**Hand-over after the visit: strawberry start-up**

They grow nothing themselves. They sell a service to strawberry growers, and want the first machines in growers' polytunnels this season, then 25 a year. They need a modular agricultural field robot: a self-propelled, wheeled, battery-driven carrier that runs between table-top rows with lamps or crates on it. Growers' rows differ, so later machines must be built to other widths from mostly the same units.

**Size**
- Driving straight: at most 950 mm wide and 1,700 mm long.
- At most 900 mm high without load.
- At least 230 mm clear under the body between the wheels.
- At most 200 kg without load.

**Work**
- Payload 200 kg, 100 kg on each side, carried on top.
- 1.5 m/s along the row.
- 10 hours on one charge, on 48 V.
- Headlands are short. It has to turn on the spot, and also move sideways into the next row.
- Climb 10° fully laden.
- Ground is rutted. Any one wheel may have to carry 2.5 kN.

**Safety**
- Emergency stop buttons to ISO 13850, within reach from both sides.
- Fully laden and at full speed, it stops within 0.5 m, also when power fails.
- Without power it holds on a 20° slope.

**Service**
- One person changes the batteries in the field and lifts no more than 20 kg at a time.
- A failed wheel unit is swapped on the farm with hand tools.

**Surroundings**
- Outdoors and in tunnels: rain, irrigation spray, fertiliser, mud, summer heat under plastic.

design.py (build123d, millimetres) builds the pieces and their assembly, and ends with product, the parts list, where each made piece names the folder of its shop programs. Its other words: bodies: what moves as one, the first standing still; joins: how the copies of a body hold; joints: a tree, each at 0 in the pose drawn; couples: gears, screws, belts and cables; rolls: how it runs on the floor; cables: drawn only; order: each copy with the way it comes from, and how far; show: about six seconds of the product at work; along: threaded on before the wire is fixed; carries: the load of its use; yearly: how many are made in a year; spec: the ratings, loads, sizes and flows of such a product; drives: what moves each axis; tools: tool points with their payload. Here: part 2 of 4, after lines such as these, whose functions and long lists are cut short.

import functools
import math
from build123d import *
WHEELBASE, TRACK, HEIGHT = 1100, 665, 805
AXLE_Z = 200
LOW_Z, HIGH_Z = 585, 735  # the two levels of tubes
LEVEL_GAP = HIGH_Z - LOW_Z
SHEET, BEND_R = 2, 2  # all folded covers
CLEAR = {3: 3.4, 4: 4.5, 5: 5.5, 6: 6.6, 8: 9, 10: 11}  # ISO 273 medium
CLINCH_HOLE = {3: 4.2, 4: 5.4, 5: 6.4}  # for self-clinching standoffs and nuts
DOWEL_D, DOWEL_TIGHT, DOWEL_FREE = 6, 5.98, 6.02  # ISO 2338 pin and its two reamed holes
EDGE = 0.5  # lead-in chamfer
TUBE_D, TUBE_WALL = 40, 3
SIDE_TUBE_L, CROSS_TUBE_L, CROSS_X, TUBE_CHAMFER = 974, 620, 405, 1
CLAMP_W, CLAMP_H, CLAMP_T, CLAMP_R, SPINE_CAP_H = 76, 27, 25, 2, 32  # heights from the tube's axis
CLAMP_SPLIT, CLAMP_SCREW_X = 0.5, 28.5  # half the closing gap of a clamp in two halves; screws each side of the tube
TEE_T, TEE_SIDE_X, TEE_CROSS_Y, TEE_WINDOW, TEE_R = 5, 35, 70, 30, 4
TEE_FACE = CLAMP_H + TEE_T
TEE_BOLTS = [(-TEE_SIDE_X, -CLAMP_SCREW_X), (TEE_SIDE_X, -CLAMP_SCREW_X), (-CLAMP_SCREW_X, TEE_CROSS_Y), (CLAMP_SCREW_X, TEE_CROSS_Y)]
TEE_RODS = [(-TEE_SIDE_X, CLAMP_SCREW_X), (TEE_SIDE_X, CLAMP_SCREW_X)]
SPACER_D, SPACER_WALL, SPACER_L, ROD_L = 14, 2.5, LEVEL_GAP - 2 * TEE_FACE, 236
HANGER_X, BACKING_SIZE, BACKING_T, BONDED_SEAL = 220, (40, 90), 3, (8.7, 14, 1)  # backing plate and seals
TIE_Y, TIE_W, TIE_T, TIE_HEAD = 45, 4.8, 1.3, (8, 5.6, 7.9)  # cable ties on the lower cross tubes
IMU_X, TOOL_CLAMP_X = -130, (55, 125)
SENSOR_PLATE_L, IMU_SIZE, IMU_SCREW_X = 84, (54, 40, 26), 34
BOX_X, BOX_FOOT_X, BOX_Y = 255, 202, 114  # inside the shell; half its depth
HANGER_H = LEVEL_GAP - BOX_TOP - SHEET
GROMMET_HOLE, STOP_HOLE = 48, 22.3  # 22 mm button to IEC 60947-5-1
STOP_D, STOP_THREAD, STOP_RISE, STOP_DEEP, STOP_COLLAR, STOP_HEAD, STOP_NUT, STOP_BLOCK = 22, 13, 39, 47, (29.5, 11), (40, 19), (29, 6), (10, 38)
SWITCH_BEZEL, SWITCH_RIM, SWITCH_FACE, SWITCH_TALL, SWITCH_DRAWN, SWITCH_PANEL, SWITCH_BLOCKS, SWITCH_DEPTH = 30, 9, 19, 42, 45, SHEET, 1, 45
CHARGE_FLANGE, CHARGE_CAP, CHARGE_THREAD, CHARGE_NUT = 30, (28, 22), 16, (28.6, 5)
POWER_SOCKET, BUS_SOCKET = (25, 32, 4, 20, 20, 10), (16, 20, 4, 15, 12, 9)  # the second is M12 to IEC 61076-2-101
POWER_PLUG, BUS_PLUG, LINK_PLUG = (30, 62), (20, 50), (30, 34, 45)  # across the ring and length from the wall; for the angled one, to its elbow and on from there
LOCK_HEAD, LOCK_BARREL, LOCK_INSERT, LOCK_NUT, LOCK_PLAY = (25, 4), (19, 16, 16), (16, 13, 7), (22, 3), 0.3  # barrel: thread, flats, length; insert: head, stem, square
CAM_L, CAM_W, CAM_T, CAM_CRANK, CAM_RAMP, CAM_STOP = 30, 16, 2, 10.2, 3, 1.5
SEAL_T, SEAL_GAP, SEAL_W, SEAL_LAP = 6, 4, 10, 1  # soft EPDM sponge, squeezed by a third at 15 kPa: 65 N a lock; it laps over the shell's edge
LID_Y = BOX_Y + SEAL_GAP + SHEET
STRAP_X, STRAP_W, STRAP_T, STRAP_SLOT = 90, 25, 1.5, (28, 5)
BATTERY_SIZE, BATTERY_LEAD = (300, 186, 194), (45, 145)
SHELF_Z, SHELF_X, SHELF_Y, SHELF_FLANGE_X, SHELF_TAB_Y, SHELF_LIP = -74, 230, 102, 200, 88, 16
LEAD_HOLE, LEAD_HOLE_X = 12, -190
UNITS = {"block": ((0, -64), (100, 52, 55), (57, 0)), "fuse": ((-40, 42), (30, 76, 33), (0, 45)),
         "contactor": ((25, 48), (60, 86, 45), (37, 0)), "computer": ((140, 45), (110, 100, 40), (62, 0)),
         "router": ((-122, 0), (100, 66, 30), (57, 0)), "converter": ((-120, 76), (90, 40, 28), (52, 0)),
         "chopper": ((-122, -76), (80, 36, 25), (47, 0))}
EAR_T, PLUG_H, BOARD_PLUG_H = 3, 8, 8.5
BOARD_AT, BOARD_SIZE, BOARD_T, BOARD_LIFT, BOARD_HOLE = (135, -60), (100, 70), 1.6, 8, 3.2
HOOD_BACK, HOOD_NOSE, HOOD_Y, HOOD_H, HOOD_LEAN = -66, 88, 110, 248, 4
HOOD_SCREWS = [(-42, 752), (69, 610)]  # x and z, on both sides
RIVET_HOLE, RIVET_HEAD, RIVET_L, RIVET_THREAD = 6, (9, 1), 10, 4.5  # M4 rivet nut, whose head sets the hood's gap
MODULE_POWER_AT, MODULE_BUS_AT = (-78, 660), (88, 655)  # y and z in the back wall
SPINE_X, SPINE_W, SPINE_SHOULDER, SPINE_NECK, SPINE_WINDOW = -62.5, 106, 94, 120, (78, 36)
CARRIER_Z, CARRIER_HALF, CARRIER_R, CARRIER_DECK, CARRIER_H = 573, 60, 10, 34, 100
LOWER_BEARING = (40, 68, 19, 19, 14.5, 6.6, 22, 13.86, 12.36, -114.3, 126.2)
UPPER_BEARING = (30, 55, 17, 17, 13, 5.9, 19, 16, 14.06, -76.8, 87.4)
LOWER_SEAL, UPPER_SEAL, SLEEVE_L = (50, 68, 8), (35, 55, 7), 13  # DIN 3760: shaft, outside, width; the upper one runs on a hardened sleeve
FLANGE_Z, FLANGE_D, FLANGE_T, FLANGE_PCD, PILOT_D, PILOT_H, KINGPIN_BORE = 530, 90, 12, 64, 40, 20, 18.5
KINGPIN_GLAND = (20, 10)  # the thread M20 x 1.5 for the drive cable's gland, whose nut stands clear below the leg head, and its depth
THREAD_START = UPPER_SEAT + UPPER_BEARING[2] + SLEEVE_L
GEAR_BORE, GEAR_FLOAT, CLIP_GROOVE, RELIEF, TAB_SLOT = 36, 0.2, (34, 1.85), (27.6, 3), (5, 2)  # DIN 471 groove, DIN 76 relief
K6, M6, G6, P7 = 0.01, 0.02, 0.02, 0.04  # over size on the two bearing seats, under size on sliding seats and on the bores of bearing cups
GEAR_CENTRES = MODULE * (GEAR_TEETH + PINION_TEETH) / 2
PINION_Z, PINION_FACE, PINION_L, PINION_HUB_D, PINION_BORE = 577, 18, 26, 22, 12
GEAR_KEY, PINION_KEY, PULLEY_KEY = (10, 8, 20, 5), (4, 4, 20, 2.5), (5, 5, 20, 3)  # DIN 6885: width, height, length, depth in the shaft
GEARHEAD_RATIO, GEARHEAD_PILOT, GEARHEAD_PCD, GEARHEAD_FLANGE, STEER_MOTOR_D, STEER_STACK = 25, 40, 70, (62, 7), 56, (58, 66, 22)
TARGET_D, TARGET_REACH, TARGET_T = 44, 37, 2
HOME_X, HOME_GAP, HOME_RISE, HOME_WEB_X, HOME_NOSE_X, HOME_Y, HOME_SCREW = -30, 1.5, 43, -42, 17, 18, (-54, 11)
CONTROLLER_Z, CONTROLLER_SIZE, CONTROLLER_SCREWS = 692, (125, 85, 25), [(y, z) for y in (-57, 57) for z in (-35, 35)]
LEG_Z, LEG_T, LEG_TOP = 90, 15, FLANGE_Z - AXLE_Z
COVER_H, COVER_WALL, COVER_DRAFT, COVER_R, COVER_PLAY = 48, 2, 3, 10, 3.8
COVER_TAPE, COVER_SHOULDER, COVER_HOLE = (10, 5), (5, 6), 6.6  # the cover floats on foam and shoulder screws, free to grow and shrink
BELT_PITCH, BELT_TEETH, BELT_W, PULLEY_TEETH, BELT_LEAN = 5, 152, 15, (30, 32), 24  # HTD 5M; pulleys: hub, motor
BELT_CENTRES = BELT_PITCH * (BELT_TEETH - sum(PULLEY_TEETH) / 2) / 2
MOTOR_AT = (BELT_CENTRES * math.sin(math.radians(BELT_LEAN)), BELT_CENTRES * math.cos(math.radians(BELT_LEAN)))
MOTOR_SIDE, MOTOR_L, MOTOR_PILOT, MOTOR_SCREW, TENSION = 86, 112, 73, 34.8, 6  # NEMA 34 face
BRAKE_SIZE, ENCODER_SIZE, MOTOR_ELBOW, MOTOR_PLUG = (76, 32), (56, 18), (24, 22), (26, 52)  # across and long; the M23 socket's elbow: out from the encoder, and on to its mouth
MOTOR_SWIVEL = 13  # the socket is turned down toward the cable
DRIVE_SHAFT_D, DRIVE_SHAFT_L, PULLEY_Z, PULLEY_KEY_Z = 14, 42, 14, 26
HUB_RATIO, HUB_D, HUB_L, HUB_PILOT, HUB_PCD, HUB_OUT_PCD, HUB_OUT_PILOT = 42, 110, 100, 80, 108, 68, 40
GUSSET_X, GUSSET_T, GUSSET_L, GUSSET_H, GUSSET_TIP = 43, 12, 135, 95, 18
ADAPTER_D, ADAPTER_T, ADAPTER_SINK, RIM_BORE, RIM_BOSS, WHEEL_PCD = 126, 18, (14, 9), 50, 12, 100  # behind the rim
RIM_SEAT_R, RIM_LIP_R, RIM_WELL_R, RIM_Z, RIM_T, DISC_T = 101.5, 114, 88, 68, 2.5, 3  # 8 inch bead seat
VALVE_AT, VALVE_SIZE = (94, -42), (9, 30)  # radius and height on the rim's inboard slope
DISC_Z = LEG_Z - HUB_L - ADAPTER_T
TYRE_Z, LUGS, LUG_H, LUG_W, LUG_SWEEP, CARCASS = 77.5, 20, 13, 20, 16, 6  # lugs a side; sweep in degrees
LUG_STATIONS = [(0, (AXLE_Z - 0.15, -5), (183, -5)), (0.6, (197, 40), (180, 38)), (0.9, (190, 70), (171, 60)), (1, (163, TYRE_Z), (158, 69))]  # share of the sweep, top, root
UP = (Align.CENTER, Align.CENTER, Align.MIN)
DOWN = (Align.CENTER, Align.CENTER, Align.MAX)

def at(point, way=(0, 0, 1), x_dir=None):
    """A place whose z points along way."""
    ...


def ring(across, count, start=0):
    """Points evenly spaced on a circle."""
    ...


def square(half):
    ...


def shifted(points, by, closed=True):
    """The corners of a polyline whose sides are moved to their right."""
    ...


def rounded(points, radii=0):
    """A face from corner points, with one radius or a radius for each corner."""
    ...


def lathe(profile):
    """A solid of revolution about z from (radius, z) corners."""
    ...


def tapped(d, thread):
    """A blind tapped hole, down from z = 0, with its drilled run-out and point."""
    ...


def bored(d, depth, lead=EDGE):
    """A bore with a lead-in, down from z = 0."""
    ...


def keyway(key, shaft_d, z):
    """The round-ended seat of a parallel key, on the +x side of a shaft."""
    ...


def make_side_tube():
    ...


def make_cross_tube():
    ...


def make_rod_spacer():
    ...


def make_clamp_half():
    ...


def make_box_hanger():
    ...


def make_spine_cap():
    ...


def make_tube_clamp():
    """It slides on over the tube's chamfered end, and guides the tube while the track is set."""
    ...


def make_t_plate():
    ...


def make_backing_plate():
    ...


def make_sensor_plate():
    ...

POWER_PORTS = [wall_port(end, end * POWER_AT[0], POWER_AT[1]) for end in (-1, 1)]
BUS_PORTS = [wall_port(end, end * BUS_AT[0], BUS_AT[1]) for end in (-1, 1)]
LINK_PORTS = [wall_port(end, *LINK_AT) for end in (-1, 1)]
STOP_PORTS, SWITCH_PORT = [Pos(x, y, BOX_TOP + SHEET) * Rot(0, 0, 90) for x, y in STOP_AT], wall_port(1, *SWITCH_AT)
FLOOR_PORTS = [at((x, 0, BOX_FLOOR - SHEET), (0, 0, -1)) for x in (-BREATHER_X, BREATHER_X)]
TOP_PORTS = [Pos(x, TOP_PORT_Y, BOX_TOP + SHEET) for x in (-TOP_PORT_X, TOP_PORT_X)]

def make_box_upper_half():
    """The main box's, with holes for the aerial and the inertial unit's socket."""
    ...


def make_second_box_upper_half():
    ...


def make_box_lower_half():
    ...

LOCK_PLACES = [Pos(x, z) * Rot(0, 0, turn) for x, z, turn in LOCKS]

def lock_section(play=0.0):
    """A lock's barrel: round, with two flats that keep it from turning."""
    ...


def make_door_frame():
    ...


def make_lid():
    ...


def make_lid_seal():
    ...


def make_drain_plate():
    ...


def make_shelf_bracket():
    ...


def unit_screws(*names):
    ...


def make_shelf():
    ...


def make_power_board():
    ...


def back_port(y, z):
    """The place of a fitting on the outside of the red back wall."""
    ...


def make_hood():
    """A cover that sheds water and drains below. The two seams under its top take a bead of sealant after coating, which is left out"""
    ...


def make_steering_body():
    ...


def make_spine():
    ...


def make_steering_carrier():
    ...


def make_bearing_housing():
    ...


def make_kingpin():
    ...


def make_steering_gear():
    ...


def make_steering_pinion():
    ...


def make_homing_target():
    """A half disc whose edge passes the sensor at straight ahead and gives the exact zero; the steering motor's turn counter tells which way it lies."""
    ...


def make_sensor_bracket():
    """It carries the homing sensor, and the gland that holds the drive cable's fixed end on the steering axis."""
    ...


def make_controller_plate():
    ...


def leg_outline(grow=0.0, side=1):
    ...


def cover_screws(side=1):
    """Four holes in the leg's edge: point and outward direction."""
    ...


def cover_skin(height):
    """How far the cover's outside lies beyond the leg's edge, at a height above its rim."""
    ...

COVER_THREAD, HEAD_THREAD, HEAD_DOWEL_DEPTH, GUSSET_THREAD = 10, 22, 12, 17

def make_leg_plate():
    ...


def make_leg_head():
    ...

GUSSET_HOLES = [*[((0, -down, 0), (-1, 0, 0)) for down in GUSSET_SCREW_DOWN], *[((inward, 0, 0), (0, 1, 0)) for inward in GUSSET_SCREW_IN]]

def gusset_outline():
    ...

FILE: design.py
def make_leg_gusset():
    with BuildPart() as part:
        extrude(gusset_outline(), amount=GUSSET_T / 2, both=True)
        with Locations(*[at(*hole) for hole in GUSSET_HOLES]):
            add(tapped(6, GUSSET_THREAD), mode=Mode.SUBTRACT)
    return part.part


ADAPTER_SCREWS, WHEEL_BOLTS = ring(HUB_OUT_PCD, 6), ring(WHEEL_PCD, 4, 45)
ADAPTER_RECESS, ADAPTER_BORE = 5, 20


def adapter_profile():
    rim, boss, top = ADAPTER_D / 2, (RIM_BORE - 0.1) / 2, ADAPTER_T + RIM_BOSS
    return [(rim - 1, 0), (rim, 1), (rim, ADAPTER_T - 1), (rim - 1, ADAPTER_T), (boss, ADAPTER_T), (boss, top - 2), (boss - 2, top)]


def make_wheel_adapter():
    with BuildPart() as part:
        with BuildSketch(Plane.XZ):
            add(rounded([(0, 0), *adapter_profile(), (0, ADAPTER_T + RIM_BOSS)]))
        revolve(axis=Axis.Z)
        with Locations(Rot(180, 0, 0)):
            add(bored(HUB_OUT_PILOT, ADAPTER_RECESS), mode=Mode.SUBTRACT)
        with Locations((0, 0, ADAPTER_T + RIM_BOSS)):
            Hole(ADAPTER_BORE / 2)
        with Locations(*[(x, y, ADAPTER_T) for x, y in ADAPTER_SCREWS]):
            CounterBoreHole(CLEAR[8] / 2, ADAPTER_SINK[0] / 2, ADAPTER_SINK[1], depth=ADAPTER_T)
        with Locations(*WHEEL_BOLTS):
            Hole(10 / 2)  # M10
    return part.part


def cover_form(side, inset, below=0):
    """The cover's outside, or with inset its inside, which is the shape of the forming tool."""
    with BuildPart() as form:
        extrude(Plane.XY.offset(-below) * leg_outline(cover_skin(-below) - inset, side), amount=COVER_H + below - inset, taper=COVER_DRAFT)
        fillet(form.faces().sort_by(Axis.Z)[-1].edges(), COVER_R - inset)
    return form.part


def drive_cover(side):
    with BuildPart() as part:
        add(cover_form(side, 0))
        add(cover_form(side, COVER_WALL, 1), mode=Mode.SUBTRACT)
        with Locations(*[at(point + Vector(0, 0, LEG_T / 2), out) for point, out in cover_screws(side)]):
            Hole(COVER_HOLE / 2, depth=2 * COVER_PLAY)
    return part.part


def make_drive_cover_left():
    return drive_cover(1)


def make_drive_cover_right():
    return drive_cover(-1)


def make_cover_tape():
    width, thick = COVER_TAPE
    with BuildPart() as part:
        with BuildSketch():
            add(leg_outline(thick))
            add(leg_outline(), mode=Mode.SUBTRACT)
        extrude(amount=width / 2, both=True)
        with Locations(*[at(point, out) for point, out in cover_screws()]):
            Hole(COVER_SHOULDER[0] / 2, depth=2 * thick)
    return part.part


# ---- Standard parts
def screw(d, length, head, key=0.0):
    """A shank with its point, under a turned head with a hexagon socket."""
    point, top = min(0.6, 0.12 * d), head[-1][1]
    with BuildPart() as part:
        add(lathe([(0, -length), (d / 2 - point, -length), (d / 2, point - length), (d / 2, 0), *head, (0, top)]))
        if key:
            with BuildSketch(Plane.XY.offset(top)):
                RegularPolygon(key / 2, 6, major_radius=False)
            extrude(amount=-0.55 * top, mode=Mode.SUBTRACT)
    return part.part


def make_cap_screw(d, length):
    across, key = {4: (7, 3), 5: (8.5, 4), 6: (10, 5), 8: (13, 6), 10: (16, 8)}[d]
    return screw(d, length, [(across / 2, 0), (across / 2, 0.9 * d), (across / 2 - 0.1 * d, d)], key)


def make_button_screw(d, length):
    across, high, key = {3: (5.7, 1.65, 2), 4: (7.6, 2.2, 2.5), 5: (9.5, 2.75, 3)}[d]
    return screw(d, length, [(across / 2, 0), (across / 2, 0.15 * high), (0.45 * across, 0.4 * high), (0.22 * across, high)], key)


def make_shoulder_screw():
    across, length = COVER_SHOULDER
    with BuildPart() as part:
        add(lathe([(0, -8), (1.6, -8), (2, -7.6), (2, -2), (1.5, -2), (1.5, 0), (across / 2, 0), (across / 2, length), (4.5, length), (4.5, length + 3.6), (4.1, length + 4), (0, length + 4)]))
        with BuildSketch(Plane.XY.offset(length + 4)):
            RegularPolygon(2.5 / 2, 6, major_radius=False)
        extrude(amount=-2, mode=Mode.SUBTRACT)
    return part.part


def make_set_screw(d, length):
    return lathe([(0, -length), (0.38 * d, -length), (d / 2, 0.12 * d - length), (d / 2, 0), (d / 4, 0), (d / 4, -2), (0, -2)])


def make_rod(d, length):
    return lathe([(0, -length), (d / 2 - 0.6, -length), (d / 2, 0.6 - length), (d / 2, 0), (0, 0)])


def make_nut(d, across, high, collar=0.0):
    with BuildPart() as part:
        with BuildSketch():
            RegularPolygon(across / 2, 6, major_radius=False)
        extrude(amount=high)
        if collar:
            with Locations((0, 0, high)):
                Cone(0.47 * across, 0.4 * across, collar, align=UP)
        Hole(d / 2)
    return part.part


def make_washer(bore, across, t):
    return lathe([(bore / 2, 0), (across / 2, 0), (across / 2, t), (bore / 2, t)])


def make_clinch_nut(d):
    body, shank = {4: 7.9, 5: 8.7}[d] / 2, CLINCH_HOLE[d] / 2
    return lathe([(d / 2, -0.9), (shank, -0.9), (shank, 0), (body, 0), (body, 2), (d / 2, 2)])


def make_rivet_nut():
    """As sold. Setting folds its neck into a collar behind the sheet, which is left out"""
    (head, high), body, neck = RIVET_HEAD, RIVET_HOLE / 2, RIVET_THREAD - RIVET_L
    return lathe([(2, -RIVET_L), (body - 0.4, -RIVET_L), (body, 0.4 - RIVET_L), (body, 0), (head / 2, 0), (head / 2, high), (2.35, high), (2.35, neck), (2, neck)])


def bundle_outline(d, grow):
    """Round a tube and a cable that lies against its +x side."""
    big, small, apart = TUBE_D / 2 + grow, d / 2 + grow, (TUBE_D + d) / 2
    cos = (big - small) / apart
    sin = math.sqrt(1 - cos ** 2)
    with BuildSketch() as outline:
        add(rounded([(big * cos, -big * sin), (apart + small * cos, -small * sin), (apart + small * cos, small * sin), (big * cos, big * sin)]))
        Circle(big)
        with Locations((apart, 0)):
            Circle(small)
    return outline.sketch


def make_cable_tie(d):
    with BuildPart() as part:
        with BuildSketch():
            add(bundle_outline(d, TIE_T))
            add(bundle_outline(d, 0), mode=Mode.SUBTRACT)
        extrude(amount=TIE_W / 2, both=True)
        with Locations((0, -(TUBE_D + TIE_T + TIE_HEAD[1]) / 2)):
            Box(*TIE_HEAD)
    return part.part


def make_dowel(length):
    r = DOWEL_D / 2
    return lathe([(0, 0), (r - 0.6, 0), (r, 0.6), (r, length - 0.6), (r - 0.6, length), (0, length)])


def make_key(key):
    width, height, length, _ = key
    with BuildPart() as part:
        with BuildSketch():
            SlotOverall(length, width)
        extrude(amount=height)
        chamfer(part.edges().group_by(Axis.Z)[0] + part.edges().group_by(Axis.Z)[-1], 0.3 if width > 4 else 0.2)
    return part.part


def key_place(key, shaft_d, z):
    """Where a key lies in its seat."""
    return at((shaft_d / 2 - key[3], 0, z), (1, 0, 0), (0, 0, 1))


def make_circlip():
    inner = CLIP_GROOVE[0] / 2
    with BuildPart() as part:
        with BuildSketch():
            with Locations((0, 0.8)):
                Circle(inner + 3.2)
            with Locations((0, -inner - 2.2)):
                RectangleRounded(15, 6.4, 1)
            Circle(inner, mode=Mode.SUBTRACT)
            Rectangle(4.2, 2 * inner, align=(Align.CENTER, Align.MAX), mode=Mode.SUBTRACT)
            with Locations((-4.8, -inner - 2.5), (4.8, -inner - 2.5)):
                Circle(1.25, mode=Mode.SUBTRACT)
        extrude(amount=CLIP_GROOVE[1] - 0.1)
    return part.part


def make_bearing_cup(bearing):
    _, outside, _, _, cup, _, _, angle, _, apex, _ = bearing
    race = lambda z: 0.04 + (z - apex) * math.tan(math.radians(angle))
    return lathe([(race(0), 0), (outside / 2 - 0.6, 0), (outside / 2, 0.6), (outside / 2, cup), (race(cup), cup)])


def make_bearing_cone(bearing):
    """Inner ring and rollers in one, without the cage"""
    bore, _, width, cone, _, roller, count, angle, lean, apex, reach = bearing
    taper, long = math.tan(math.radians(angle - lean)), 0.68 * cone
    race = lambda z: 0.1 + (z - apex) * math.tan(math.radians(2 * lean - angle))
    low, high = width - 0.87 * cone, width - 0.19 * cone
    with BuildPart() as part:
        add(lathe([(bore / 2, width - cone), (race(low) + 0.12 * roller, width - cone), (race(low) + 0.12 * roller, low), (race(low), low), (race(high), high),
                   (race(high) + 0.35 * roller, high), (race(high) + 0.35 * roller, width), (bore / 2 + 1.2, width), (bore / 2, width - 1.2)]))
        with Locations(*[Rot(0, 0, 360 * k / count) * Pos(0, 0, apex) * Rot(0, lean, 0) * Pos(0, 0, reach) for k in range(count)]):
            Cone((reach - long / 2) * taper, (reach + long / 2) * taper, long)
    return part.part


def make_shaft_seal(shaft, outside, width):
    r, room = shaft / 2, (outside - shaft) / 2
    case = [(0.93, 0), (1, 0.1), (1, 0.9), (0.93, 1), (0.76, 1), (0.72, 0.95), (0.72, 0.28)]
    lip = [(0.3, 0.28), (0.25, 0.42), (0.36, 0.6), (0.36, 0.88), (0.3, 0.95), (0.23, 0.95), (0, 0.72), (0.2, 0.28), (0.22, 0)]
    return lathe([*[(r + a * room, b * width) for a, b in case], *[(r + a * width, b * width) for a, b in lip]])


def make_kingpin_nut():
    with BuildPart() as part:
        add(lathe([(15, 0), (20, 0), (22, 1.5), (22, 7), (20, 7), (19, 10.5), (15, 10.5)]))
        with PolarLocations(22, 4, 45):
            Box(4, 5, 7, align=UP, mode=Mode.SUBTRACT)
    return part.part


GLAND_SIZE = (24, 24, 7)  # spanner, height, thread length
PANEL_NUTS = {12: (15, 2.8), 16: (19, 3), 20: (24, 3), 25: (30, 3.5)}  # thread: spanner, height


def make_gland():
    """Body, seals and dome nut in one, tightened on the drive cable"""
    (across, high, thread), d = GLAND_SIZE, KINGPIN_GLAND[0]
    with BuildPart() as part:
        add(lathe([(0, -thread), (d / 2, -thread), (d / 2, 0), (0.45 * across, 0), (0.45 * across, high - 3), (0.33 * across, high), (0, high)]))
        with BuildSketch(Plane.XY, Plane.XY.offset(0.45 * high)):
            RegularPolygon(across / 2, 6, major_radius=False)
        extrude(amount=0.28 * high)
        Hole(DRIVE_D / 2 + 0.1)
    return part.part


def make_stub(d, high):
    """A round fitting on a thread: aerial or breather drain."""
    r = d / 2 + 2.5
    return lathe([(0, -6), (d / 2, -6), (d / 2, 0), (r, 0), (r, high - 2), (r - 2, high), (0, high)])


def make_socket(socket):
    """A panel socket, without its contacts, its keyway and the O-ring that is let into its flange"""
    d, flange, high, tail, mate, depth = socket
    return lathe([(0, -tail), (d / 2, -tail), (d / 2, 0), (flange / 2, 0), (flange / 2, high - EDGE), (flange / 2 - EDGE, high), (mate / 2, high), (mate / 2, high - depth), (0, high - depth)])


def plug_profile(socket, across):
    """A plug's thread and knurled ring, seated in its socket."""
    _, _, high, _, mate, depth = socket
    r = across / 2
    return [(0, high - depth + 1), (mate / 2, high - depth + 1), (mate / 2, high), (r - 1, high), (r, high + 1), (r, high + 12), (r - 2, high + 13)]


def make_plug(socket, across, length):
    r = across / 2 - 2
    return lathe([*plug_profile(socket, across), (r, length - 14), (r - 1, length - 13), (r - 1, length - 3), (r - 3, length), (0, length)])


def make_angled_plug(socket, across, elbow, arm):
    r = across / 2 - 2
    with BuildPart() as part:
        add(lathe([*plug_profile(socket, across), (r, elbow + r - 3), (r - 3, elbow + r), (0, elbow + r)]))
        with Locations(at((0, 0, elbow), (1, 0, 0))):
            add(lathe([(0, 0), (r - 1, 0), (r - 1, arm - 3), (r - 3, arm), (0, arm)]))
    return part.part


def make_grommet(bore, hole, across, lip):
    with BuildPart() as part:
        with Locations((0, 0, lip / 2), (0, 0, -SHEET - lip / 2)):
            Cylinder(across / 2, lip)
        fillet(part.edges().filter_by(GeomType.CIRCLE), 0.4 * lip)
        Cylinder(hole / 2, SHEET, align=DOWN)
        Hole(bore / 2)
    return part.part


def make_lid_lock():
    """The housing of a quarter-turn lock, with the seal under its head; the lug at its end stops the cam both ways."""
    (head, high), (_, flats, length), (cap, stem, _) = LOCK_HEAD, LOCK_BARREL, LOCK_INSERT
    with BuildPart() as part:
        add(lathe([(0, 0), (head / 2, 0), (head / 2, 1.5), (head / 2 - 2.5, high), (0, high)]))
        extrude(lock_section(), amount=CAM_STOP - length)
        with Locations(Pos(0, 0, -length) * Rot(0, 0, -90)):
            Cylinder(flats / 2, CAM_STOP, 90, align=(Align.MIN, Align.MIN, Align.MIN))
        with Locations((0, 0, high)):
            CounterBoreHole(stem / 2 + 0.05, cap / 2 + 0.05, high + 1)
    return part.part


def make_lock_insert():
    """With the square for the key."""
    cap, stem, square_ = LOCK_INSERT
    end = -LOCK_BARREL[2] - 0.2
    with BuildPart() as part:
        add(lathe([(0, end), (stem / 2, end), (stem / 2, -0.95), (cap / 2, -0.95), (cap / 2, 0), (0, 0)]))
        Box(square_, square_, LOCK_HEAD[1], align=UP)
        with Locations((0, 0, end)):
            Box(square_, square_, CAM_T, align=DOWN)
    return part.part


def make_lock_cam():
    """Cranked to lie behind the door frame; its leading half is a ramp that draws the lid in. With its stop washer and screw"""
    root, grip, half = -LOCK_BARREL[2] - 0.2, -2 * SHEET - SEAL_GAP, CAM_W / 2
    with BuildPart() as part:
        with BuildSketch(Plane.XY.offset(root)):
            Circle(half)
            Rectangle(CAM_CRANK + CAM_T, CAM_W, align=(Align.MIN, Align.CENTER))
            Rectangle(LOCK_INSERT[2], LOCK_INSERT[2], mode=Mode.SUBTRACT)
        extrude(amount=-CAM_T)
        with BuildSketch(Plane.YZ.offset(CAM_CRANK)):
            add(rounded([(-half, root), (half, root), (half, grip), (0, grip), (-half, grip - CAM_RAMP)]))
        extrude(amount=CAM_T)
        with BuildSketch(Plane.YZ.offset(CAM_CRANK)):
            add(rounded([(half, grip), (0, grip), (-half, grip - CAM_RAMP), (-half, grip - CAM_RAMP - CAM_T), (0, grip - CAM_T), (half, grip - CAM_T)]))
        extrude(amount=CAM_L - CAM_CRANK)
        with BuildSketch(Plane.XY.offset(root)):
            Circle(half)
            Rectangle(CAM_W, half, align=(Align.CENTER, Align.MAX), mode=Mode.SUBTRACT)
            Circle(LOCK_INSERT[1] / 2 + 0.05, mode=Mode.SUBTRACT)
        extrude(amount=CAM_STOP + 0.1)
        with BuildSketch(Plane.XY.offset(root - CAM_T)):
            RegularPolygon(5, 6, major_radius=False)
        extrude(amount=-3.5)
    return part.part


# ---- Bought drive parts
def make_gearhead():
    side, thick = GEARHEAD_FLANGE
    with BuildPart() as part:
        with BuildSketch():
            RectangleRounded(side, side, 6)
            with Locations(*ring(GEARHEAD_PCD, 4, 45)):
                Circle(CLEAR[5] / 2, mode=Mode.SUBTRACT)
        extrude(amount=thick)
        Cylinder(STEER_MOTOR_D / 2, STEER_STACK[0], align=UP)
        Cylinder((GEARHEAD_PILOT - G6) / 2, 3, align=DOWN)
        add(lathe([(0, -3), (8.5, -3), (8.5, 14), (22, 14), (22, 30), (5.5, 30), (5.5, STEER_STACK[0]), (0, STEER_STACK[0])]), mode=Mode.SUBTRACT)
    return part.part


PINION_KEY_Z = PINION_Z + PINION_L / 2 + 1 - CARRIER_Z - CARRIER_DECK


def make_gearhead_output():
    r = (PINION_BORE - K6) / 2
    with BuildPart() as part:
        add(lathe([(0, -28), (r - EDGE, -28), (r, EDGE - 28), (r, -4), (8.47, -4), (8.47, 14.05), (21, 14.05), (21, 29.95), (0, 29.95)]))
        add(keyway(PINION_KEY, PINION_BORE, PINION_KEY_Z), mode=Mode.SUBTRACT)
    return part.part


def make_steering_motor():
    r, (_, motor, encoder) = STEER_MOTOR_D / 2, STEER_STACK
    inside = [(0, motor + 6), (5, motor + 6), (5, motor - 8), (14.5, motor - 8), (14.5, 8), (5, 8), (5, 0)]
    return lathe([*inside, (r, 0), (r, motor - 1), (r - 1, motor), (22, motor), (22, motor + encoder - 2), (20, motor + encoder), (6, motor + encoder),
                  (5, motor + encoder + PLUG_H), (0, motor + encoder + PLUG_H)])


def make_steering_rotor():
    """Magnets on a shaft whose end is the gearhead's sun."""
    sun, top = 30.5 - STEER_STACK[0], STEER_STACK[1] - 8
    return lathe([(0, sun), (4.97, sun), (4.97, 8.05), (7, 8.05), (7, 11), (14, 11), (14, top - 3), (7, top - 3), (7, top - 0.05), (4.97, top - 0.05), (4.97, top + 13), (0, top + 13)])


def make_homing_sensor():
    return lathe([(0, 0), (6, 0), (6, 42), (5, 42), (5, 50), (0, 50)])


CONTROLLER_PLUGS = {"power": -42, "drive": -21, "home": 0, "steering": 21, "bus": 42}  # along its top edge


def make_controller():
    length, width, high = CONTROLLER_SIZE
    with BuildPart() as part:
        with BuildSketch():
            RectangleRounded(length, width, 3)
            with Locations(*CONTROLLER_SCREWS):
                Circle(CLEAR[4] / 2, mode=Mode.SUBTRACT)
        extrude(amount=EAR_T)
        with BuildSketch():
            Rectangle(length - 22, width)
            Rectangle(length, width - 28)
        extrude(amount=high)
        with Locations(*[(y, width / 2, high / 2) for y in CONTROLLER_PLUGS.values()]):
            Box(16, PLUG_H, 14, align=(Align.CENTER, Align.MIN, Align.CENTER))
    return part.part


def make_drive_motor():
    with BuildPart() as part:
        with BuildSketch():
            RectangleRounded(MOTOR_SIDE, MOTOR_SIDE, 7)
        extrude(amount=-MOTOR_L)
        Cylinder(MOTOR_PILOT / 2, 2, align=UP)
        add(lathe([(0, 2), (8.5, 2), (8.5, -18), (22.5, -18), (22.5, -92), (8.5, -92), (8.5, -MOTOR_L), (0, -MOTOR_L)]), mode=Mode.SUBTRACT)
        with Locations(*square(MOTOR_SCREW)):
            Cylinder(6 / 2, 15, align=DOWN, mode=Mode.SUBTRACT)  # M6
    return part.part


MOTOR_MOUTH = at((MOTOR_ELBOW[1], 0, -BRAKE_SIZE[1] - ENCODER_SIZE[1] - MOTOR_ELBOW[0]), (1, 0, 0))  # from the motor's back
MOTOR_SOCKET = (23, 10)  # thread M23 x 1 and its length


def make_drive_brake():
    """The motor's tail: spring-applied brake with its two release screws, encoder, and the socket on its swivel."""
    (across, length), (cap, cap_l), (elbow, mouth) = BRAKE_SIZE, ENCODER_SIZE, MOTOR_ELBOW
    back, r = -length - cap_l, MOTOR_PLUG[0] / 2
    with BuildPart() as part:
        add(lathe([(8.5, 0), (across / 2, 0), (across / 2, 1 - length), (across / 2 - 1, -length), (cap / 2, -length), (cap / 2, back + 2), (cap / 2 - 2, back),
                   (r, back), (r, back - elbow - r + 3), (r - 3, back - elbow - r), (0, back - elbow - r), (0, -length - 10), (8.5, -length - 10)]))
        with Locations(MOTOR_MOUTH):
            Cylinder(MOTOR_SOCKET[0] / 2, mouth, align=DOWN)
            Cylinder(MOTOR_SOCKET[0] / 2, MOTOR_SOCKET[1], align=UP)
        with Locations(*[(x, y, -length) for x, y in ring((across + cap) / 2, 2, 90)]):
            Cylinder(3.5, 4, align=DOWN)
    return part.part


def make_motor_plug():
    (across, length), (d, depth) = MOTOR_PLUG, MOTOR_SOCKET
    r = across / 2
    return lathe([(d / 2, 1), (r + 1, 1), (r + 1, 16), (r - 1, 17), (r - 1, length - 3), (r - 4, length), (0, length), (0, depth), (d / 2, depth)])


def keyed_shaft(inside):
    r = (DRIVE_SHAFT_D - K6) / 2
    with BuildPart() as part:
        add(lathe([(0, DRIVE_SHAFT_L), (r - EDGE, DRIVE_SHAFT_L), (r, DRIVE_SHAFT_L - EDGE), (r, PULLEY_Z), (8.47, PULLEY_Z), *inside]))
        add(keyway(PULLEY_KEY, DRIVE_SHAFT_D, PULLEY_KEY_Z), mode=Mode.SUBTRACT)
    return part.part


def make_drive_rotor():
    return keyed_shaft([(8.47, -18.05), (12, -18.05), (12, -20), (22, -20), (22, -90), (12, -90), (12, -91.95), (8.47, -91.95), (8.47, -MOTOR_L - BRAKE_SIZE[1] - 9), (0, -MOTOR_L - BRAKE_SIZE[1] - 9)])


def make_hub_housing():
    pilot, body = (HUB_PILOT - G6) / 2, HUB_D / 2
    with BuildPart() as part:
        add(lathe([(8.5, 6), (pilot - 1, 6), (pilot, 5), (pilot, 0), (63, 0), (63, -20), (body, -22), (body, -83), (body - 2, -85), (40, -85), (40, -66), (46, -66), (46, -14), (8.5, -14)]))
        with Locations(*ring(HUB_PCD, 6)):
            Cylinder(8 / 2, 17, align=DOWN, mode=Mode.SUBTRACT)  # M8
    return part.part


def make_hub_input():
    return keyed_shaft([(8.47, -14.05), (11, -14.05), (11, -39.5), (0, -39.5)])


def make_hub_output():
    pilot = (HUB_OUT_PILOT - G6) / 2
    with BuildPart() as part:
        add(lathe([(0, -40), (44, -40), (44, -65.95), (39.97, -65.95), (39.97, -85.05), (45, -85.05), (45, -HUB_L), (pilot, -HUB_L), (pilot, -HUB_L - 4), (0, -HUB_L - 4)]))
        with Locations(*[(x, y, -HUB_L) for x, y in ADAPTER_SCREWS]):
            Cylinder(8 / 2, 19, align=UP, mode=Mode.SUBTRACT)  # M8
    return part.part


PULLEY_R = [count * BELT_PITCH / (2 * math.pi) for count in PULLEY_TEETH]
PULLEY_HUB, PULLEY_FACE, PULLEY_FLANGE = (33, 8), 17, (2.2, 1.5)  # flange: height over the teeth, and thickness
PULLEY_SCREWS = [((1, 0, 0), DRIVE_SHAFT_D / 2 + PULLEY_KEY[1] - PULLEY_KEY[3]), ((0, 1, 0), DRIVE_SHAFT_D / 2)]  # way out, and where the tip bears: on the key, on the shaft


def make_pulley(count, pitch_r):
    (hub_d, hub_l), (lip, flange_t), tip = PULLEY_HUB, PULLEY_FLANGE, pitch_r - 0.57
    with BuildPart() as part:
        with BuildSketch(Plane.XY.offset(hub_l + flange_t)):
            Circle(tip)
            with PolarLocations(tip, count):
                SlotOverall(2 * 2.16, 3.2, mode=Mode.SUBTRACT)
        extrude(amount=PULLEY_FACE)
        with Locations((0, 0, hub_l), (0, 0, hub_l + flange_t + PULLEY_FACE)):
            Cylinder(tip + lip, flange_t, align=UP)
        Cylinder(hub_d / 2, hub_l, align=UP)
        Hole(DRIVE_SHAFT_D / 2)
        Box(DRIVE_SHAFT_D / 2 + 2.3, PULLEY_KEY[0], 30, align=(Align.MIN, Align.CENTER, Align.MIN), mode=Mode.SUBTRACT)
        with Locations(*[at((0, 0, hub_l / 2), out) for out, _ in PULLEY_SCREWS]):
            Cylinder(5 / 2, hub_d, align=UP, mode=Mode.SUBTRACT)  # M5
    return part.part


def make_belt():
    hub, motor = PULLEY_R
    lean = math.asin((motor - hub) / BELT_CENTRES)
    touch, leave = math.pi / 2 + lean, hub * (math.pi / 2 - lean)  # where the belt leaves the hub pulley: angle, and run
    meet = leave + BELT_CENTRES * math.cos(lean)

    def spot(s, depth):
        """The point s along the pitch line, clockwise from the hub pulley's far side, and depth inside it."""
        run = abs(s)
        x, r, angle = (BELT_CENTRES, motor, touch - (run - meet) / motor) if run > meet else (0, hub, max(math.pi - run / hub, touch))
        free = run - leave if leave < run <= meet else 0
        x, y = x + (r - depth) * math.cos(angle) + free * math.cos(lean), (r - depth) * math.sin(angle) + free * math.sin(lean)
        return (x, y) if s > 0 else (x, -y)

    tooth, half = [(-1.5, 0.57), (-0.8, 2.4), (0.8, 2.4), (1.5, 0.57)], BELT_TEETH // 2
    inside = Wire.make_polygon([spot(k * BELT_PITCH + u, depth) for k in range(1 - half, half + 1) for u, depth in tooth])
    back = [spot(s, -1.17) for s in (leave, 0, -leave, -meet, half * BELT_PITCH, meet)]
    outline = [Edge.make_three_point_arc(*back[:3]), Edge.make_line(*back[2:4]), Edge.make_three_point_arc(*back[3:]), Edge.make_line(back[5], back[0])]
    with BuildPart() as part:
        extrude(Face(Wire.combine(outline)[0], [inside]), amount=BELT_W, dir=(0, 0, 1))
    return part.part


def make_rim():
    seat = [(RIM_WELL_R, 38), (RIM_SEAT_R, 48), (RIM_SEAT_R, RIM_Z), (RIM_LIP_R - 3, RIM_Z), (RIM_LIP_R, RIM_Z + 3)]
    seat = [*[(r, -z) for r, z in seat[::-1]], *seat]
    disc = [(RIM_BORE / 2, DISC_Z), (66, DISC_Z), (74, DISC_Z - 5), (RIM_WELL_R - 1, DISC_Z - 5)]
    with BuildPart() as part:
        add(lathe([*seat, *shifted(seat, -RIM_T, closed=False)[::-1]]))
        add(lathe([*disc, *shifted(disc, DISC_T, closed=False)[::-1]]))
        with Locations(*WHEEL_BOLTS):
            Hole(CLEAR[10] / 2)
        with Locations(at((VALVE_AT[0], 0, VALVE_AT[1]), (-3, 0, -4))):
            Cylinder(VALVE_SIZE[0] / 2, VALVE_SIZE[1], align=UP)
    return part.part


def tyre_body(inset, bead_z):
    """All that lies inside one surface of the carcass, down to the rim's seat."""
    crown, wall = AXLE_Z - LUG_H - inset, TYRE_Z - 4 - inset
    half = [(RIM_SEAT_R, bead_z), (RIM_LIP_R + 3, bead_z), (128, wall - 2), (146, wall), (crown - 27, wall - 1), (crown - 16, wall - 6), (crown - 8, wall - 15), (crown - 3, wall - 31), (crown, 16)]
    return lathe([*half, *[(r, -z) for r, z in half[::-1]]])


def tyre_lug(side):
    """One bar of the chevron tread, lofted from the crown over the shoulder."""
    sections = []
    for share, top, root in LUG_STATIONS:
        corners = [(r, s * width / 2, side * z) for (r, z), width, ways in ((top, LUG_W - 4, (-1, 1)), (root, LUG_W + 2, (1, -1))) for s in ways]
        sections.append(Wire.make_polygon(corners).rotate(Axis.Z, share * LUG_SWEEP))
    return Solid.make_loft(sections, ruled=True)


def make_tyre():
    with BuildPart() as part:
        add(tyre_body(0, RIM_Z), rotation=(0, 0, 3))
        add([tyre_lug((-1) ** k).rotate(Axis.Z, 180 * k / LUGS) for k in range(2 * LUGS)])
        add(tyre_body(CARCASS, RIM_Z - 12), mode=Mode.SUBTRACT)
    return part.part


# ---- Bought electrics
def make_battery():
    length, width, high = BATTERY_SIZE
    with BuildPart() as part:
        Box(length, width, high, align=UP)
        fillet(part.edges().filter_by(Axis.X), 2)
        with Locations(*[at((-length / 2, y, BATTERY_LEAD[1]), (-1, 0, 0)) for y in (-BATTERY_LEAD[0], BATTERY_LEAD[0])]):
            Cylinder(8, PLUG_H, align=UP)
        with BuildSketch(Plane((0, width / 2, high / 2 - 10), x_dir=(1, 0, 0), z_dir=(0, 1, 0))):  # the folded handle, amid the side that faces the outboard door
            RectangleRounded(116, 56, 14)
            RectangleRounded(100, 40, 6, mode=Mode.SUBTRACT)
        extrude(amount=8)
    return part.part


def make_strap():
    _, width, high = BATTERY_SIZE
    with BuildPart() as part:
        with BuildSketch(Plane.YZ):
            with Locations((0, (high - SHEET) / 2)):
                RectangleRounded(width + 2 * STRAP_T, high + SHEET + 2 * STRAP_T, STRAP_T + 0.1)
                Rectangle(width, high + SHEET, mode=Mode.SUBTRACT)
        extrude(amount=STRAP_W / 2, both=True)
        with Locations(at((0, width / 2 + STRAP_T, high / 2), (0, 1, 0), (1, 0, 0))):  # its buckle, behind the outboard lid
            Box(STRAP_W + 8, 40, 7, align=UP)
    return part.part


# Sockets on top of the units, from each unit's centre
SOCKETS = {"block": {"left": (-35, -12), "right": (35, -12), "converter": (-14, 14), "sense": (35, 14), "panel": (14, 14)}, "fuse": {}, "contactor": {"coil": (0, -12)},
           "computer": {"board": (8, 10), "router": (-40, 30), "imu": (-16, -6)}, "converter": {"in": (30, 0), "out": (-5, 8)},
           "router": {"board": (36, -27), "computer": (12, 27), "aerial": (-8, -27)}, "chopper": {}}


def flanged_unit(size, hole, sockets=()):
    """A case with two fixing ears and its sockets."""
    with BuildPart() as part:
        with BuildSketch():
            RectangleRounded(size[0], size[1], 3)
        extrude(amount=size[2])
        with BuildSketch():
            RectangleRounded(2 * max(hole) + 12, 20, 3, rotation=90 * bool(hole[1]))
            with Locations(hole, (-hole[0], -hole[1])):
                Circle(CLEAR[4] / 2, mode=Mode.SUBTRACT)
        extrude(amount=EAR_T)
        for x, y in sockets:
            with Locations((x, y, size[2])):
                Box(12, 10, 4, align=UP)
    return part.part


def make_unit(name):
    _, size, hole = UNITS[name]
    with BuildPart() as part:
        add(flanged_unit(size, hole, SOCKETS[name].values()))
        if name == "contactor":  # its two studs
            with Locations(*[at((x, -size[1] / 2, size[2] / 2), (0, -1, 0)) for x in (-15, 15)]):
                Cylinder(7.5, 7, align=UP)
                Cylinder(4, 15, align=UP)
        if name in ("computer", "chopper"):  # its cooling ribs
            with Locations((0, size[1] / 2, size[2] / 2), (0, -size[1] / 2, size[2] / 2)):
                with GridLocations(8, 0, size[0] // 8 - 1, 1):
                    Box(4, 12, size[2], mode=Mode.SUBTRACT)
    return part.part


def make_stop_body():
    with BuildPart() as part:
        Cylinder(STOP_COLLAR[0] / 2, STOP_COLLAR[1], align=UP)
        fillet(part.edges().group_by(Axis.Z)[-1], 1.2)
        Cylinder(STOP_D / 2, STOP_THREAD, align=DOWN)
        with Locations((0, 0, STOP_COLLAR[1])):
            Cylinder(0.41 * STOP_D + 0.15, 12, mode=Mode.SUBTRACT)  # the head's stem slides here
    return part.part


def make_stop_head():
    across, high = STOP_HEAD
    with BuildPart() as part:
        with Locations((0, 0, STOP_RISE)):
            Cylinder(across / 2, high, align=DOWN)
        fillet(part.edges().group_by(Axis.Z)[-1], high / 2)
        fillet(part.edges().group_by(Axis.Z)[0], 1.5)
        with Locations((0, 0, STOP_COLLAR[1] - 0.8)):
            Cylinder(0.41 * STOP_D, STOP_RISE - STOP_COLLAR[1] - 2, align=UP)
        with BuildSketch(Plane.XY.offset(STOP_RISE)):  # arrows that show the way to turn
            for angle in (0, 120, 240):
                SlotArc(CenterArc((0, 0), 0.19 * across, angle, 60), 0.035 * across)
                with Locations(Location((*ring(0.38 * across, 1, angle)[0], 0), (0, 0, angle + 30))):
                    RegularPolygon(0.07 * across, 3)
        extrude(amount=-0.7, mode=Mode.SUBTRACT)
    return part.part


def make_ring_nut(across, high):
    with BuildPart() as part:
        with Locations((0, 0, -SHEET - high / 2)):
            Cylinder(across / 2, high)
            with PolarLocations(across / 2, 12):
                Cylinder(0.05 * across, high, mode=Mode.SUBTRACT)
            Cylinder(STOP_D / 2, high, mode=Mode.SUBTRACT)
    return part.part


def make_stop_contacts():
    width, length = STOP_BLOCK
    with BuildPart() as part:
        with Locations((0, 0, -STOP_THREAD)):
            Box(STOP_COLLAR[0], STOP_COLLAR[0], 6, align=DOWN)  # coupling on the body's end
        fillet(part.edges().filter_by(Axis.Z), 2)
        with Locations((0, 0, -STOP_DEEP)):
            with GridLocations(width, 0, 2, 1):
                Box(width - 0.3, length, STOP_DEEP - STOP_THREAD - 6, align=UP)
            with GridLocations(width, length, 2, 2), Locations((0, 0, 8)):
                Box(4.5, 12, 4.5, mode=Mode.SUBTRACT)  # the wire goes in at the block's end
            with GridLocations(width, length - 10, 2, 2):
                Cylinder(3.25, 6, mode=Mode.SUBTRACT)
                with Locations((0, 0, 2.2)):
                    Cylinder(2.75, 2.4)  # terminal screw, sunk
                with Locations((0, 0, 1)):
                    Box(5.5, 1, 1.6, mode=Mode.SUBTRACT)
    return part.part


def make_switch_head():
    with BuildPart() as head:
        with Locations((0, 0, SWITCH_RIM / 2)):
            Cylinder(SWITCH_BEZEL / 2, SWITCH_RIM)
        chamfer(head.edges().group_by(Axis.Z)[-1], 1.5)
        with Locations((0, 0, -8)):
            Cylinder(11, 16)  # M22 barrel through the panel
        with Locations((0, 11.5, -0.4 * SWITCH_PANEL)):
            Box(3, 2.4, 0.8 * SWITCH_PANEL)  # lug that sits in the hole's notch
        with Locations((0, 0, SWITCH_RIM / 2 + 1)):
            Cylinder(SWITCH_FACE / 2 + 0.15, SWITCH_RIM - 2, mode=Mode.SUBTRACT)  # pocket for the turning part
        with Locations((0, 0, -9)):
            Cylinder(8, 14, mode=Mode.SUBTRACT)
    return head.part


def make_switch_nut():
    with BuildPart() as nut:
        with Locations((0, 0, -SWITCH_PANEL - 2.5)):
            Cylinder(14.3, 5)
            Cylinder(11, 5, mode=Mode.SUBTRACT)
            with PolarLocations(14.6, 12):
                Cylinder(1.2, 5, mode=Mode.SUBTRACT)  # grips for the ring spanner
    return nut.part


def make_switch_lock():
    with BuildPart() as lock:
        with Locations((0, 0, SWITCH_RIM / 2 + 1.75)):
            Cylinder(SWITCH_FACE / 2, SWITCH_RIM - 0.5)
        chamfer(lock.edges().group_by(Axis.Z)[-1], 0.6)
        with Locations((0, 0, (SWITCH_RIM + SWITCH_TALL) / 2 - 6)):
            Box(2, 8, SWITCH_TALL - SWITCH_RIM - 12)  # the key's blade
        with BuildSketch(Plane.YZ):
            with Locations((0, SWITCH_TALL - 10)):
                RectangleRounded(24, 20, 7)
            with Locations((0, SWITCH_TALL - 5)):
                Circle(2.5, mode=Mode.SUBTRACT)  # for a key ring
        extrude(amount=1, both=True)
    return lock.part.rotate(Axis.Z, SWITCH_DRAWN)


def make_switch_contacts():
    deep = SWITCH_DEPTH - 20
    with BuildPart() as block:
        with Locations((0, 0, -16)):
            Box(30, 34, 8)  # carrier, clamped on the barrel
        with Locations((0, 0, -14)):
            Cylinder(11.05, 4, mode=Mode.SUBTRACT)
        with Locations((0, 0, -20 - deep / 2)):
            with GridLocations(20, 1, SWITCH_BLOCKS, 1):
                Box(9.8, 40, deep)
        with Locations((0, 0, -SWITCH_DEPTH)):
            with GridLocations(20, 30, SWITCH_BLOCKS, 2):
                Cylinder(3.3, 8, mode=Mode.SUBTRACT)
        with Locations((0, 0, -SWITCH_DEPTH + 3)):
            with GridLocations(20, 30, SWITCH_BLOCKS, 2):
                Cylinder(2.9, 2)  # terminal screws
                with Locations((0, 0, -1)):
                    Box(5, 0.8, 1.2, mode=Mode.SUBTRACT)
        with Locations((0, 0, -SWITCH_DEPTH + 8)):
            with GridLocations(20, 40, SWITCH_BLOCKS, 2):
                Box(5, 8, 4, mode=Mode.SUBTRACT)  # wire entries
    return block.part

def make_charge_socket():
    """With its screw cap on."""
    cap, high = CHARGE_CAP
    return lathe([(0, -CHARGE_THREAD), (STOP_D / 2, -CHARGE_THREAD), (STOP_D / 2, 0), (CHARGE_FLANGE / 2, 0), (CHARGE_FLANGE / 2, 3), (cap / 2 - 2, 3), (cap / 2 - 2, 6),
                  (cap / 2, 6), (cap / 2, high - 2), (cap / 2 - 2, high), (0, high)])


# ---- Places. Corners and boxes are numbered in the order of these lists; +x is the front.
CORNERS = {"rear right": (-1, -1), "front right": (1, -1), "rear left": (-1, 1), "front left": (1, 1)}
AXES = [(sx * WHEELBASE / 2, sy * TRACK / 2) for sx, sy in CORNERS.values()]
HANDS = [sx * sy for sx, sy in CORNERS.values()]  # each drive motor lies toward the robot's middle
FLIP, UPRIGHT = Rot(180, 0, 0), Rot(90, 0, 0)
MODULES = [Pos(x, y) * Rot(0, 0, 180 * (x < 0)) for x, y in AXES]
KINGPINS = [module * Pos(0, 0, FLANGE_Z) for module in MODULES]
CARRIERS = [module * Pos(0, 0, CARRIER_Z) for module in MODULES]
GEARHEADS = [carrier * Pos(0, GEAR_CENTRES, CARRIER_DECK) for carrier in CARRIERS]
PINIONS = [module * Pos(0, GEAR_CENTRES, PINION_Z) for module in MODULES]
MOUNTS = [module * at((CARRIER_HALF, 0, CONTROLLER_Z), (1, 0, 0), (0, 1, 0)) for module in MODULES]
SPINES = [module * at((SPINE_X - CLAMP_T / 2, 0, LOW_Z), (-1, 0, 0), (0, -1, 0)) for module in MODULES]
HEADS = [Pos(x, y, FLANGE_Z) * Rot(0, 0, 180 * (y > 0)) for x, y in AXES]
WHEELS = [head * Pos(0, 0, -LEG_TOP) * UPRIGHT for head in HEADS]
LEGS = [wheel * Pos(0, 0, LEG_Z) for wheel in WHEELS]
BELTS = [leg * Rot(0, 0, 90 - hand * BELT_LEAN) for leg, hand in zip(LEGS, HANDS)]
MOTORS = [leg * Pos(hand * MOTOR_AT[0], MOTOR_AT[1]) for leg, hand in zip(LEGS, HANDS)]
BRAKES = [motor * Pos(0, 0, -MOTOR_L) * Rot(0, 0, hand * (90 + MOTOR_SWIVEL) + 90) for motor, hand in zip(MOTORS, HANDS)]
SHAFTS = [belt * Pos(x, 0) for belt in BELTS for x in (0, BELT_CENTRES)]  # hub input, then motor
ADAPTERS = [leg * Pos(0, 0, -HUB_L) * FLIP for leg in LEGS]
TEES = [Pos(sx * CROSS_X, sy * TRACK / 2, z) * Rot(0, 0, 180 * (sy > 0)) for sx, sy in CORNERS.values() for z in (LOW_Z, HIGH_Z)]
BOXES = [Pos(0, sy * TRACK / 2, LOW_Z) * Rot(0, 0, 180 * (sy < 0)) for sy in (-1, 1)]  # second box, main box
DOORS = [box * Rot(0, 0, turn) * UPRIGHT for box in BOXES for turn in (0, 180)]  # inboard, outboard
SHELVES = [box * Pos(0, 0, SHELF_Z) for box in BOXES]
HANGERS = [box * Pos(x, 0, LEVEL_GAP) for box in BOXES for x in (-HANGER_X, HANGER_X)]
TOOL_MOUNTS = [*[Pos(x, TRACK / 2, HIGH_Z) for x in (IMU_X, *TOOL_CLAMP_X)], *[Pos(-x, -TRACK / 2, HIGH_Z) for x in TOOL_CLAMP_X]]  # left tube, right tube
ON_TUBE = at((0, 0, 0), (-1, 0, 0), (0, -1, 0))  # a clamp's upper half on a tube along x
UNDER_TUBE = ON_TUBE * Rot(0, 0, 180)
TEE_CLAMPS = [place * ON_TUBE for place in (Pos(-TEE_SIDE_X, 0), Pos(TEE_SIDE_X, 0), Pos(0, TEE_CROSS_Y) * Rot(0, 0, 90))]
CLAMP_SCREWS = [(0, -CLAMP_SCREW_X), (0, CLAMP_SCREW_X)]
BOX_UNITS = ("block", "fuse", "contactor", "chopper")  # in both boxes; the others are in the main box only
FITTED = [*[(0, name) for name in BOX_UNITS], *[(1, name) for name in UNITS]]
HOME_Z = FLANGE_Z + THREAD_START + TARGET_T + HOME_GAP


def each(frames, *places):
    return [frame * place for frame in frames for place in places]


def spots(points, z=0.0, turn=Location()):
    return [Pos(x, y, z) * turn for x, y in points]


def behind(places):
    """Where the nut of each fitting sits, on the inside of its wall."""
    return each(places, Pos(0, 0, -SHEET) * FLIP)


def handed(points, z):
    return [leg * Pos(hand * x, y, z) for leg, hand in zip(LEGS, HANDS) for x, y in points]


def unit_place(box, name):
    return SHELVES[box] * Pos(*UNITS[name][0])


POWER_SOCKETS = each(BOXES, *POWER_PORTS) + each(MODULES, back_port(*MODULE_POWER_AT))
BUS_SOCKETS = each(BOXES, *BUS_PORTS) + each(MODULES, back_port(*MODULE_BUS_AT)) + [BOXES[1] * TOP_PORTS[0]]
LINK_SOCKETS, SIGNAL_SOCKETS = ([BOXES[b] * LINK_PORTS[i] * Rot(0, 0, 180 * i - 90) for b, i in ends] for ends in (((0, 1), (1, 0)), ((0, 0), (1, 1))))  # rear, front; +x is inboard
BREATHERS, AERIAL, STOPS = each(BOXES, *FLOOR_PORTS), BOXES[1] * TOP_PORTS[1], [box * port for box, port in zip(BOXES, STOP_PORTS)]
LID_LOCKS = each(DOORS, *[Pos(0, 0, LID_Y) * place for place in LOCK_PLACES])
ANCHORS = each(CARRIERS, Pos(0, 0, CARRIER_H + HOME_RISE + SHEET))  # where the drive cable is held over the kingpin
CAP_SEATS = ((-SPINE_CAP_H, -1), (LEVEL_GAP + SPINE_CAP_H, 1))
UNIT_SCREWS = [SHELVES[box] * Pos(x, y) for box, name in FITTED for x, y in unit_screws(name)]
HOOD_FIXINGS = each(MODULES, *[at((x, s * HOOD_Y, z), (0, s, 0)) for s in (-1, 1) for x, z in HOOD_SCREWS])
COVER_FIXINGS = [leg * at(hole + Vector(0, 0, LEG_T / 2), out) for leg, hand in zip(LEGS, HANDS) for hole, out in cover_screws(hand)]
LEG_PLATES = [leg * Pos(0, 0, LEG_T / 2) * Rot(0, 180 * (hand < 0), 0) for leg, hand in zip(LEGS, HANDS)]
CHARGE_PORT, KEY_PORT = each(BOXES, SWITCH_PORT)
UNDER_ROOF = -HANGER_H - SHEET - BACKING_T
TIES = [[Pos(end * CROSS_X, y, LOW_Z) * Rot(0, 0, 180 * (end > 0)) * UPRIGHT for y in (-TIE_Y, TIE_Y)] for end in (-1, 1)]  # rear, front
POWER_D, BUS_D, DRIVE_D, LINK_D, SIGNAL_D, LEAD_D, WIRE_D = 11, 6, 12, 14, 7, 8, 5  # cables

if __name__ == "__main__":
    tube_clamp, hanger, spine_cap, t_plate, backing_plate = make_tube_clamp(), make_box_hanger(), make_spine_cap(), make_t_plate(), make_backing_plate()
    side_tube, cross_tube, clamp_half, spacer, rod = make_side_tube(), make_cross_tube(), make_clamp_half(), make_rod_spacer(), make_rod(8, ROD_L)
    lower_half, door_frame, lid, lid_seal, lid_lock = make_box_lower_half(), make_door_frame(), make_lid(), make_lid_seal(), make_lid_lock()
    drain_plate, shelf_bracket, shelf, battery, strap = make_drain_plate(), make_shelf_bracket(), make_shelf(), make_battery(), make_strap()
    hood, steering_body, spine, carrier, housing = make_hood(), make_steering_body(), make_spine(), make_steering_carrier(), make_bearing_housing()
    kingpin, gear, pinion, target, bracket, mount = make_kingpin(), make_steering_gear(), make_steering_pinion(), make_homing_target(), make_sensor_bracket(), make_controller_plate()
    leg_plate, leg_head, gusset, adapter = make_leg_plate(), make_leg_head(), make_leg_gusset(), make_wheel_adapter()
    lock_insert, lock_cam, lid_lock_nut = make_lock_insert(), make_lock_cam(), make_nut(LOCK_BARREL[0], *LOCK_NUT)
    bonded_seal, rivet_nut, shoulder_screw, power_board = make_washer(*BONDED_SEAL), make_rivet_nut(), make_shoulder_screw(), make_power_board()
    cover_left, cover_right, cover_tape = make_drive_cover_left(), make_drive_cover_right(), make_cover_tape()
    lower_cup, lower_cone, upper_cup, upper_cone = (make(bearing) for bearing in (LOWER_BEARING, UPPER_BEARING) for make in (make_bearing_cup, make_bearing_cone))
    lower_seal, upper_seal, sleeve = make_shaft_seal(*LOWER_SEAL), make_shaft_seal(*UPPER_SEAL), make_washer(UPPER_BEARING[0], UPPER_SEAL[0], SLEEVE_L)
    circlip, kingpin_nut, home_sensor, controller = make_circlip(), make_kingpin_nut(), make_homing_sensor(), make_controller()
    gearhead, gearhead_output, steering_motor, steering_rotor = make_gearhead(), make_gearhead_output(), make_steering_motor(), make_steering_rotor()
    drive_motor, rotor, hub_housing, hub_input, hub_output = make_drive_motor(), make_drive_rotor(), make_hub_housing(), make_hub_input(), make_hub_output()
    drive_brake, motor_plug, belt, rim, tyre = make_drive_brake(), make_motor_plug(), make_belt(), make_rim(), make_tyre()
    hub_pulley, motor_pulley = (make_pulley(*size) for size in zip(PULLEY_TEETH, PULLEY_R))
    gear_key, pinion_key, pulley_key, dowel = make_key(GEAR_KEY), make_key(PINION_KEY), make_key(PULLEY_KEY), make_dowel(20)
    units = {name: make_unit(name) for name in UNITS}
    stop_body, stop_head, stop_nut, stop_contacts = make_stop_body(), make_stop_head(), make_ring_nut(*STOP_NUT), make_stop_contacts()
    link_tie, signal_tie = make_cable_tie(LINK_D), make_cable_tie(SIGNAL_D)
    tube_grommet, lead_grommet = make_grommet(TUBE_D - 2, GROMMET_HOLE, 56, 3), make_grommet(LEAD_D, LEAD_HOLE, 16, 2)
    gland, breather = make_gland(), make_stub(12, 8)
    power_socket, bus_socket = make_socket(POWER_SOCKET), make_socket(BUS_SOCKET)
    power_plug, bus_plug, link_plug = make_plug(POWER_SOCKET, *POWER_PLUG), make_plug(BUS_SOCKET, *BUS_PLUG), make_angled_plug(POWER_SOCKET, *LINK_PLUG)
    panel_nut = {d: make_nut(d, *size) for d, size in PANEL_NUTS.items()}
    cap, button, grub = functools.cache(make_cap_screw), functools.cache(make_button_screw), functools.cache(make_set_screw)
    lock_nut, sensor_nut, washer, spine_washer = make_nut(8, 13, 6.8, 2.4), make_nut(12, 15, 2.5), make_washer(6.4, 12, 1.6), make_washer(8.4, 16, 1.6)
    clinch_m4, clinch_m5, standoff = make_clinch_nut(4), make_clinch_nut(5), make_washer(3, CLINCH_HOLE[3], SHEET + BOARD_LIFT)
    assembly = Compound(children=[
        *[Pos(0, y, z) * Rot(0, 90, 0) * side_tube for y in (-TRACK / 2, TRACK / 2) for z in (LOW_Z, HIGH_Z)],  # Side tube
        *[Pos(x, 0, z) * UPRIGHT * cross_tube for x in (-CROSS_X, CROSS_X) for z in (LOW_Z, HIGH_Z)],  # Cross tube
        *[place * tube_clamp for place in each(TEES, *TEE_CLAMPS)],  # Tube clamp
        *[place * clamp_half for place in each(TOOL_MOUNTS, UNDER_TUBE, ON_TUBE) + each(HANGERS, ON_TUBE)],  # Clamp half
        *[place * t_plate for place in each(TEES, *[Pos(0, 0, s * (CLAMP_H + TEE_T / 2)) for s in (-1, 1)])],  # T-plate
        *[tee * turn * place * cap(8, 75) for tee, turn in zip(TEES, [Rot(0, 180, 0), Location()] * 4) for place in spots(TEE_BOLTS, TEE_FACE)],  # T-joint screw
        *[tee * turn * place * lock_nut for tee, turn in zip(TEES, [Rot(0, 180, 0), Location()] * 4) for place in spots(TEE_BOLTS, -TEE_FACE, FLIP)],  # T-joint nut
        *[place * rod for place in each(TEES[::2], *spots(TEE_RODS, (LEVEL_GAP + ROD_L) / 2))],  # Tie rod
        *[place * spacer for place in each(TEES[::2], *spots(TEE_RODS, LEVEL_GAP / 2))],  # Rod spacer
        *[place * lock_nut for place in each(TEES[::2], *spots(TEE_RODS, -TEE_FACE, FLIP), *spots(TEE_RODS, LEVEL_GAP + TEE_FACE))],  # Tie rod nut
        *[place * hanger for place in each(HANGERS, UNDER_TUBE)],  # Box hanger
        *[place * backing_plate for place in each(HANGERS, Pos(0, 0, UNDER_ROOF))],  # Backing plate
        *[place * cap(8, 100) for place in each(HANGERS, *spots(CLAMP_SCREWS, CLAMP_H))],  # Hanger screw
        *[place * bonded_seal for place in each(HANGERS, *spots(CLAMP_SCREWS, UNDER_ROOF, FLIP))],  # Hanger seal
        *[place * lock_nut for place in each(HANGERS, *spots(CLAMP_SCREWS, UNDER_ROOF - BONDED_SEAL[2], FLIP))],  # Hanger nut
        TOOL_MOUNTS[0] * Pos(0, 0, CLAMP_H) * make_sensor_plate(),  # Sensor plate-1
        TOOL_MOUNTS[0] * Pos(0, 0, TEE_FACE) * flanged_unit(IMU_SIZE, (IMU_SCREW_X, 0)),  # Inertial unit-1
        *[place * button(4, 8) for place in each(TOOL_MOUNTS[:1], *spots(ring(2 * IMU_SCREW_X, 2), TEE_FACE + EAR_T))],  # Inertial unit screw
        *[place * cap(8, 70) for place in each(TOOL_MOUNTS[:1], *spots(CLAMP_SCREWS, TEE_FACE))],  # Sensor clamp screw
        *[place * cap(8, 65) for place in each(TOOL_MOUNTS[1:], *spots(CLAMP_SCREWS, CLAMP_H))],  # Tool clamp screw
        *[place * lock_nut for place in each(TOOL_MOUNTS, *spots(CLAMP_SCREWS, -CLAMP_H, FLIP))],  # Tool clamp nut
        *[place * link_tie for place in TIES[0]],  # Link cable tie
        *[place * signal_tie for place in TIES[1]],  # Signal cable tie

        BOXES[0] * make_second_box_upper_half(),  # Second box upper half-1
        BOXES[1] * make_box_upper_half(),  # Box upper half-1
        *[place * lower_half for place in BOXES],  # Box lower half
        *[place * door_frame for place in each(DOORS, Pos(0, 0, BOX_Y))],  # Door frame
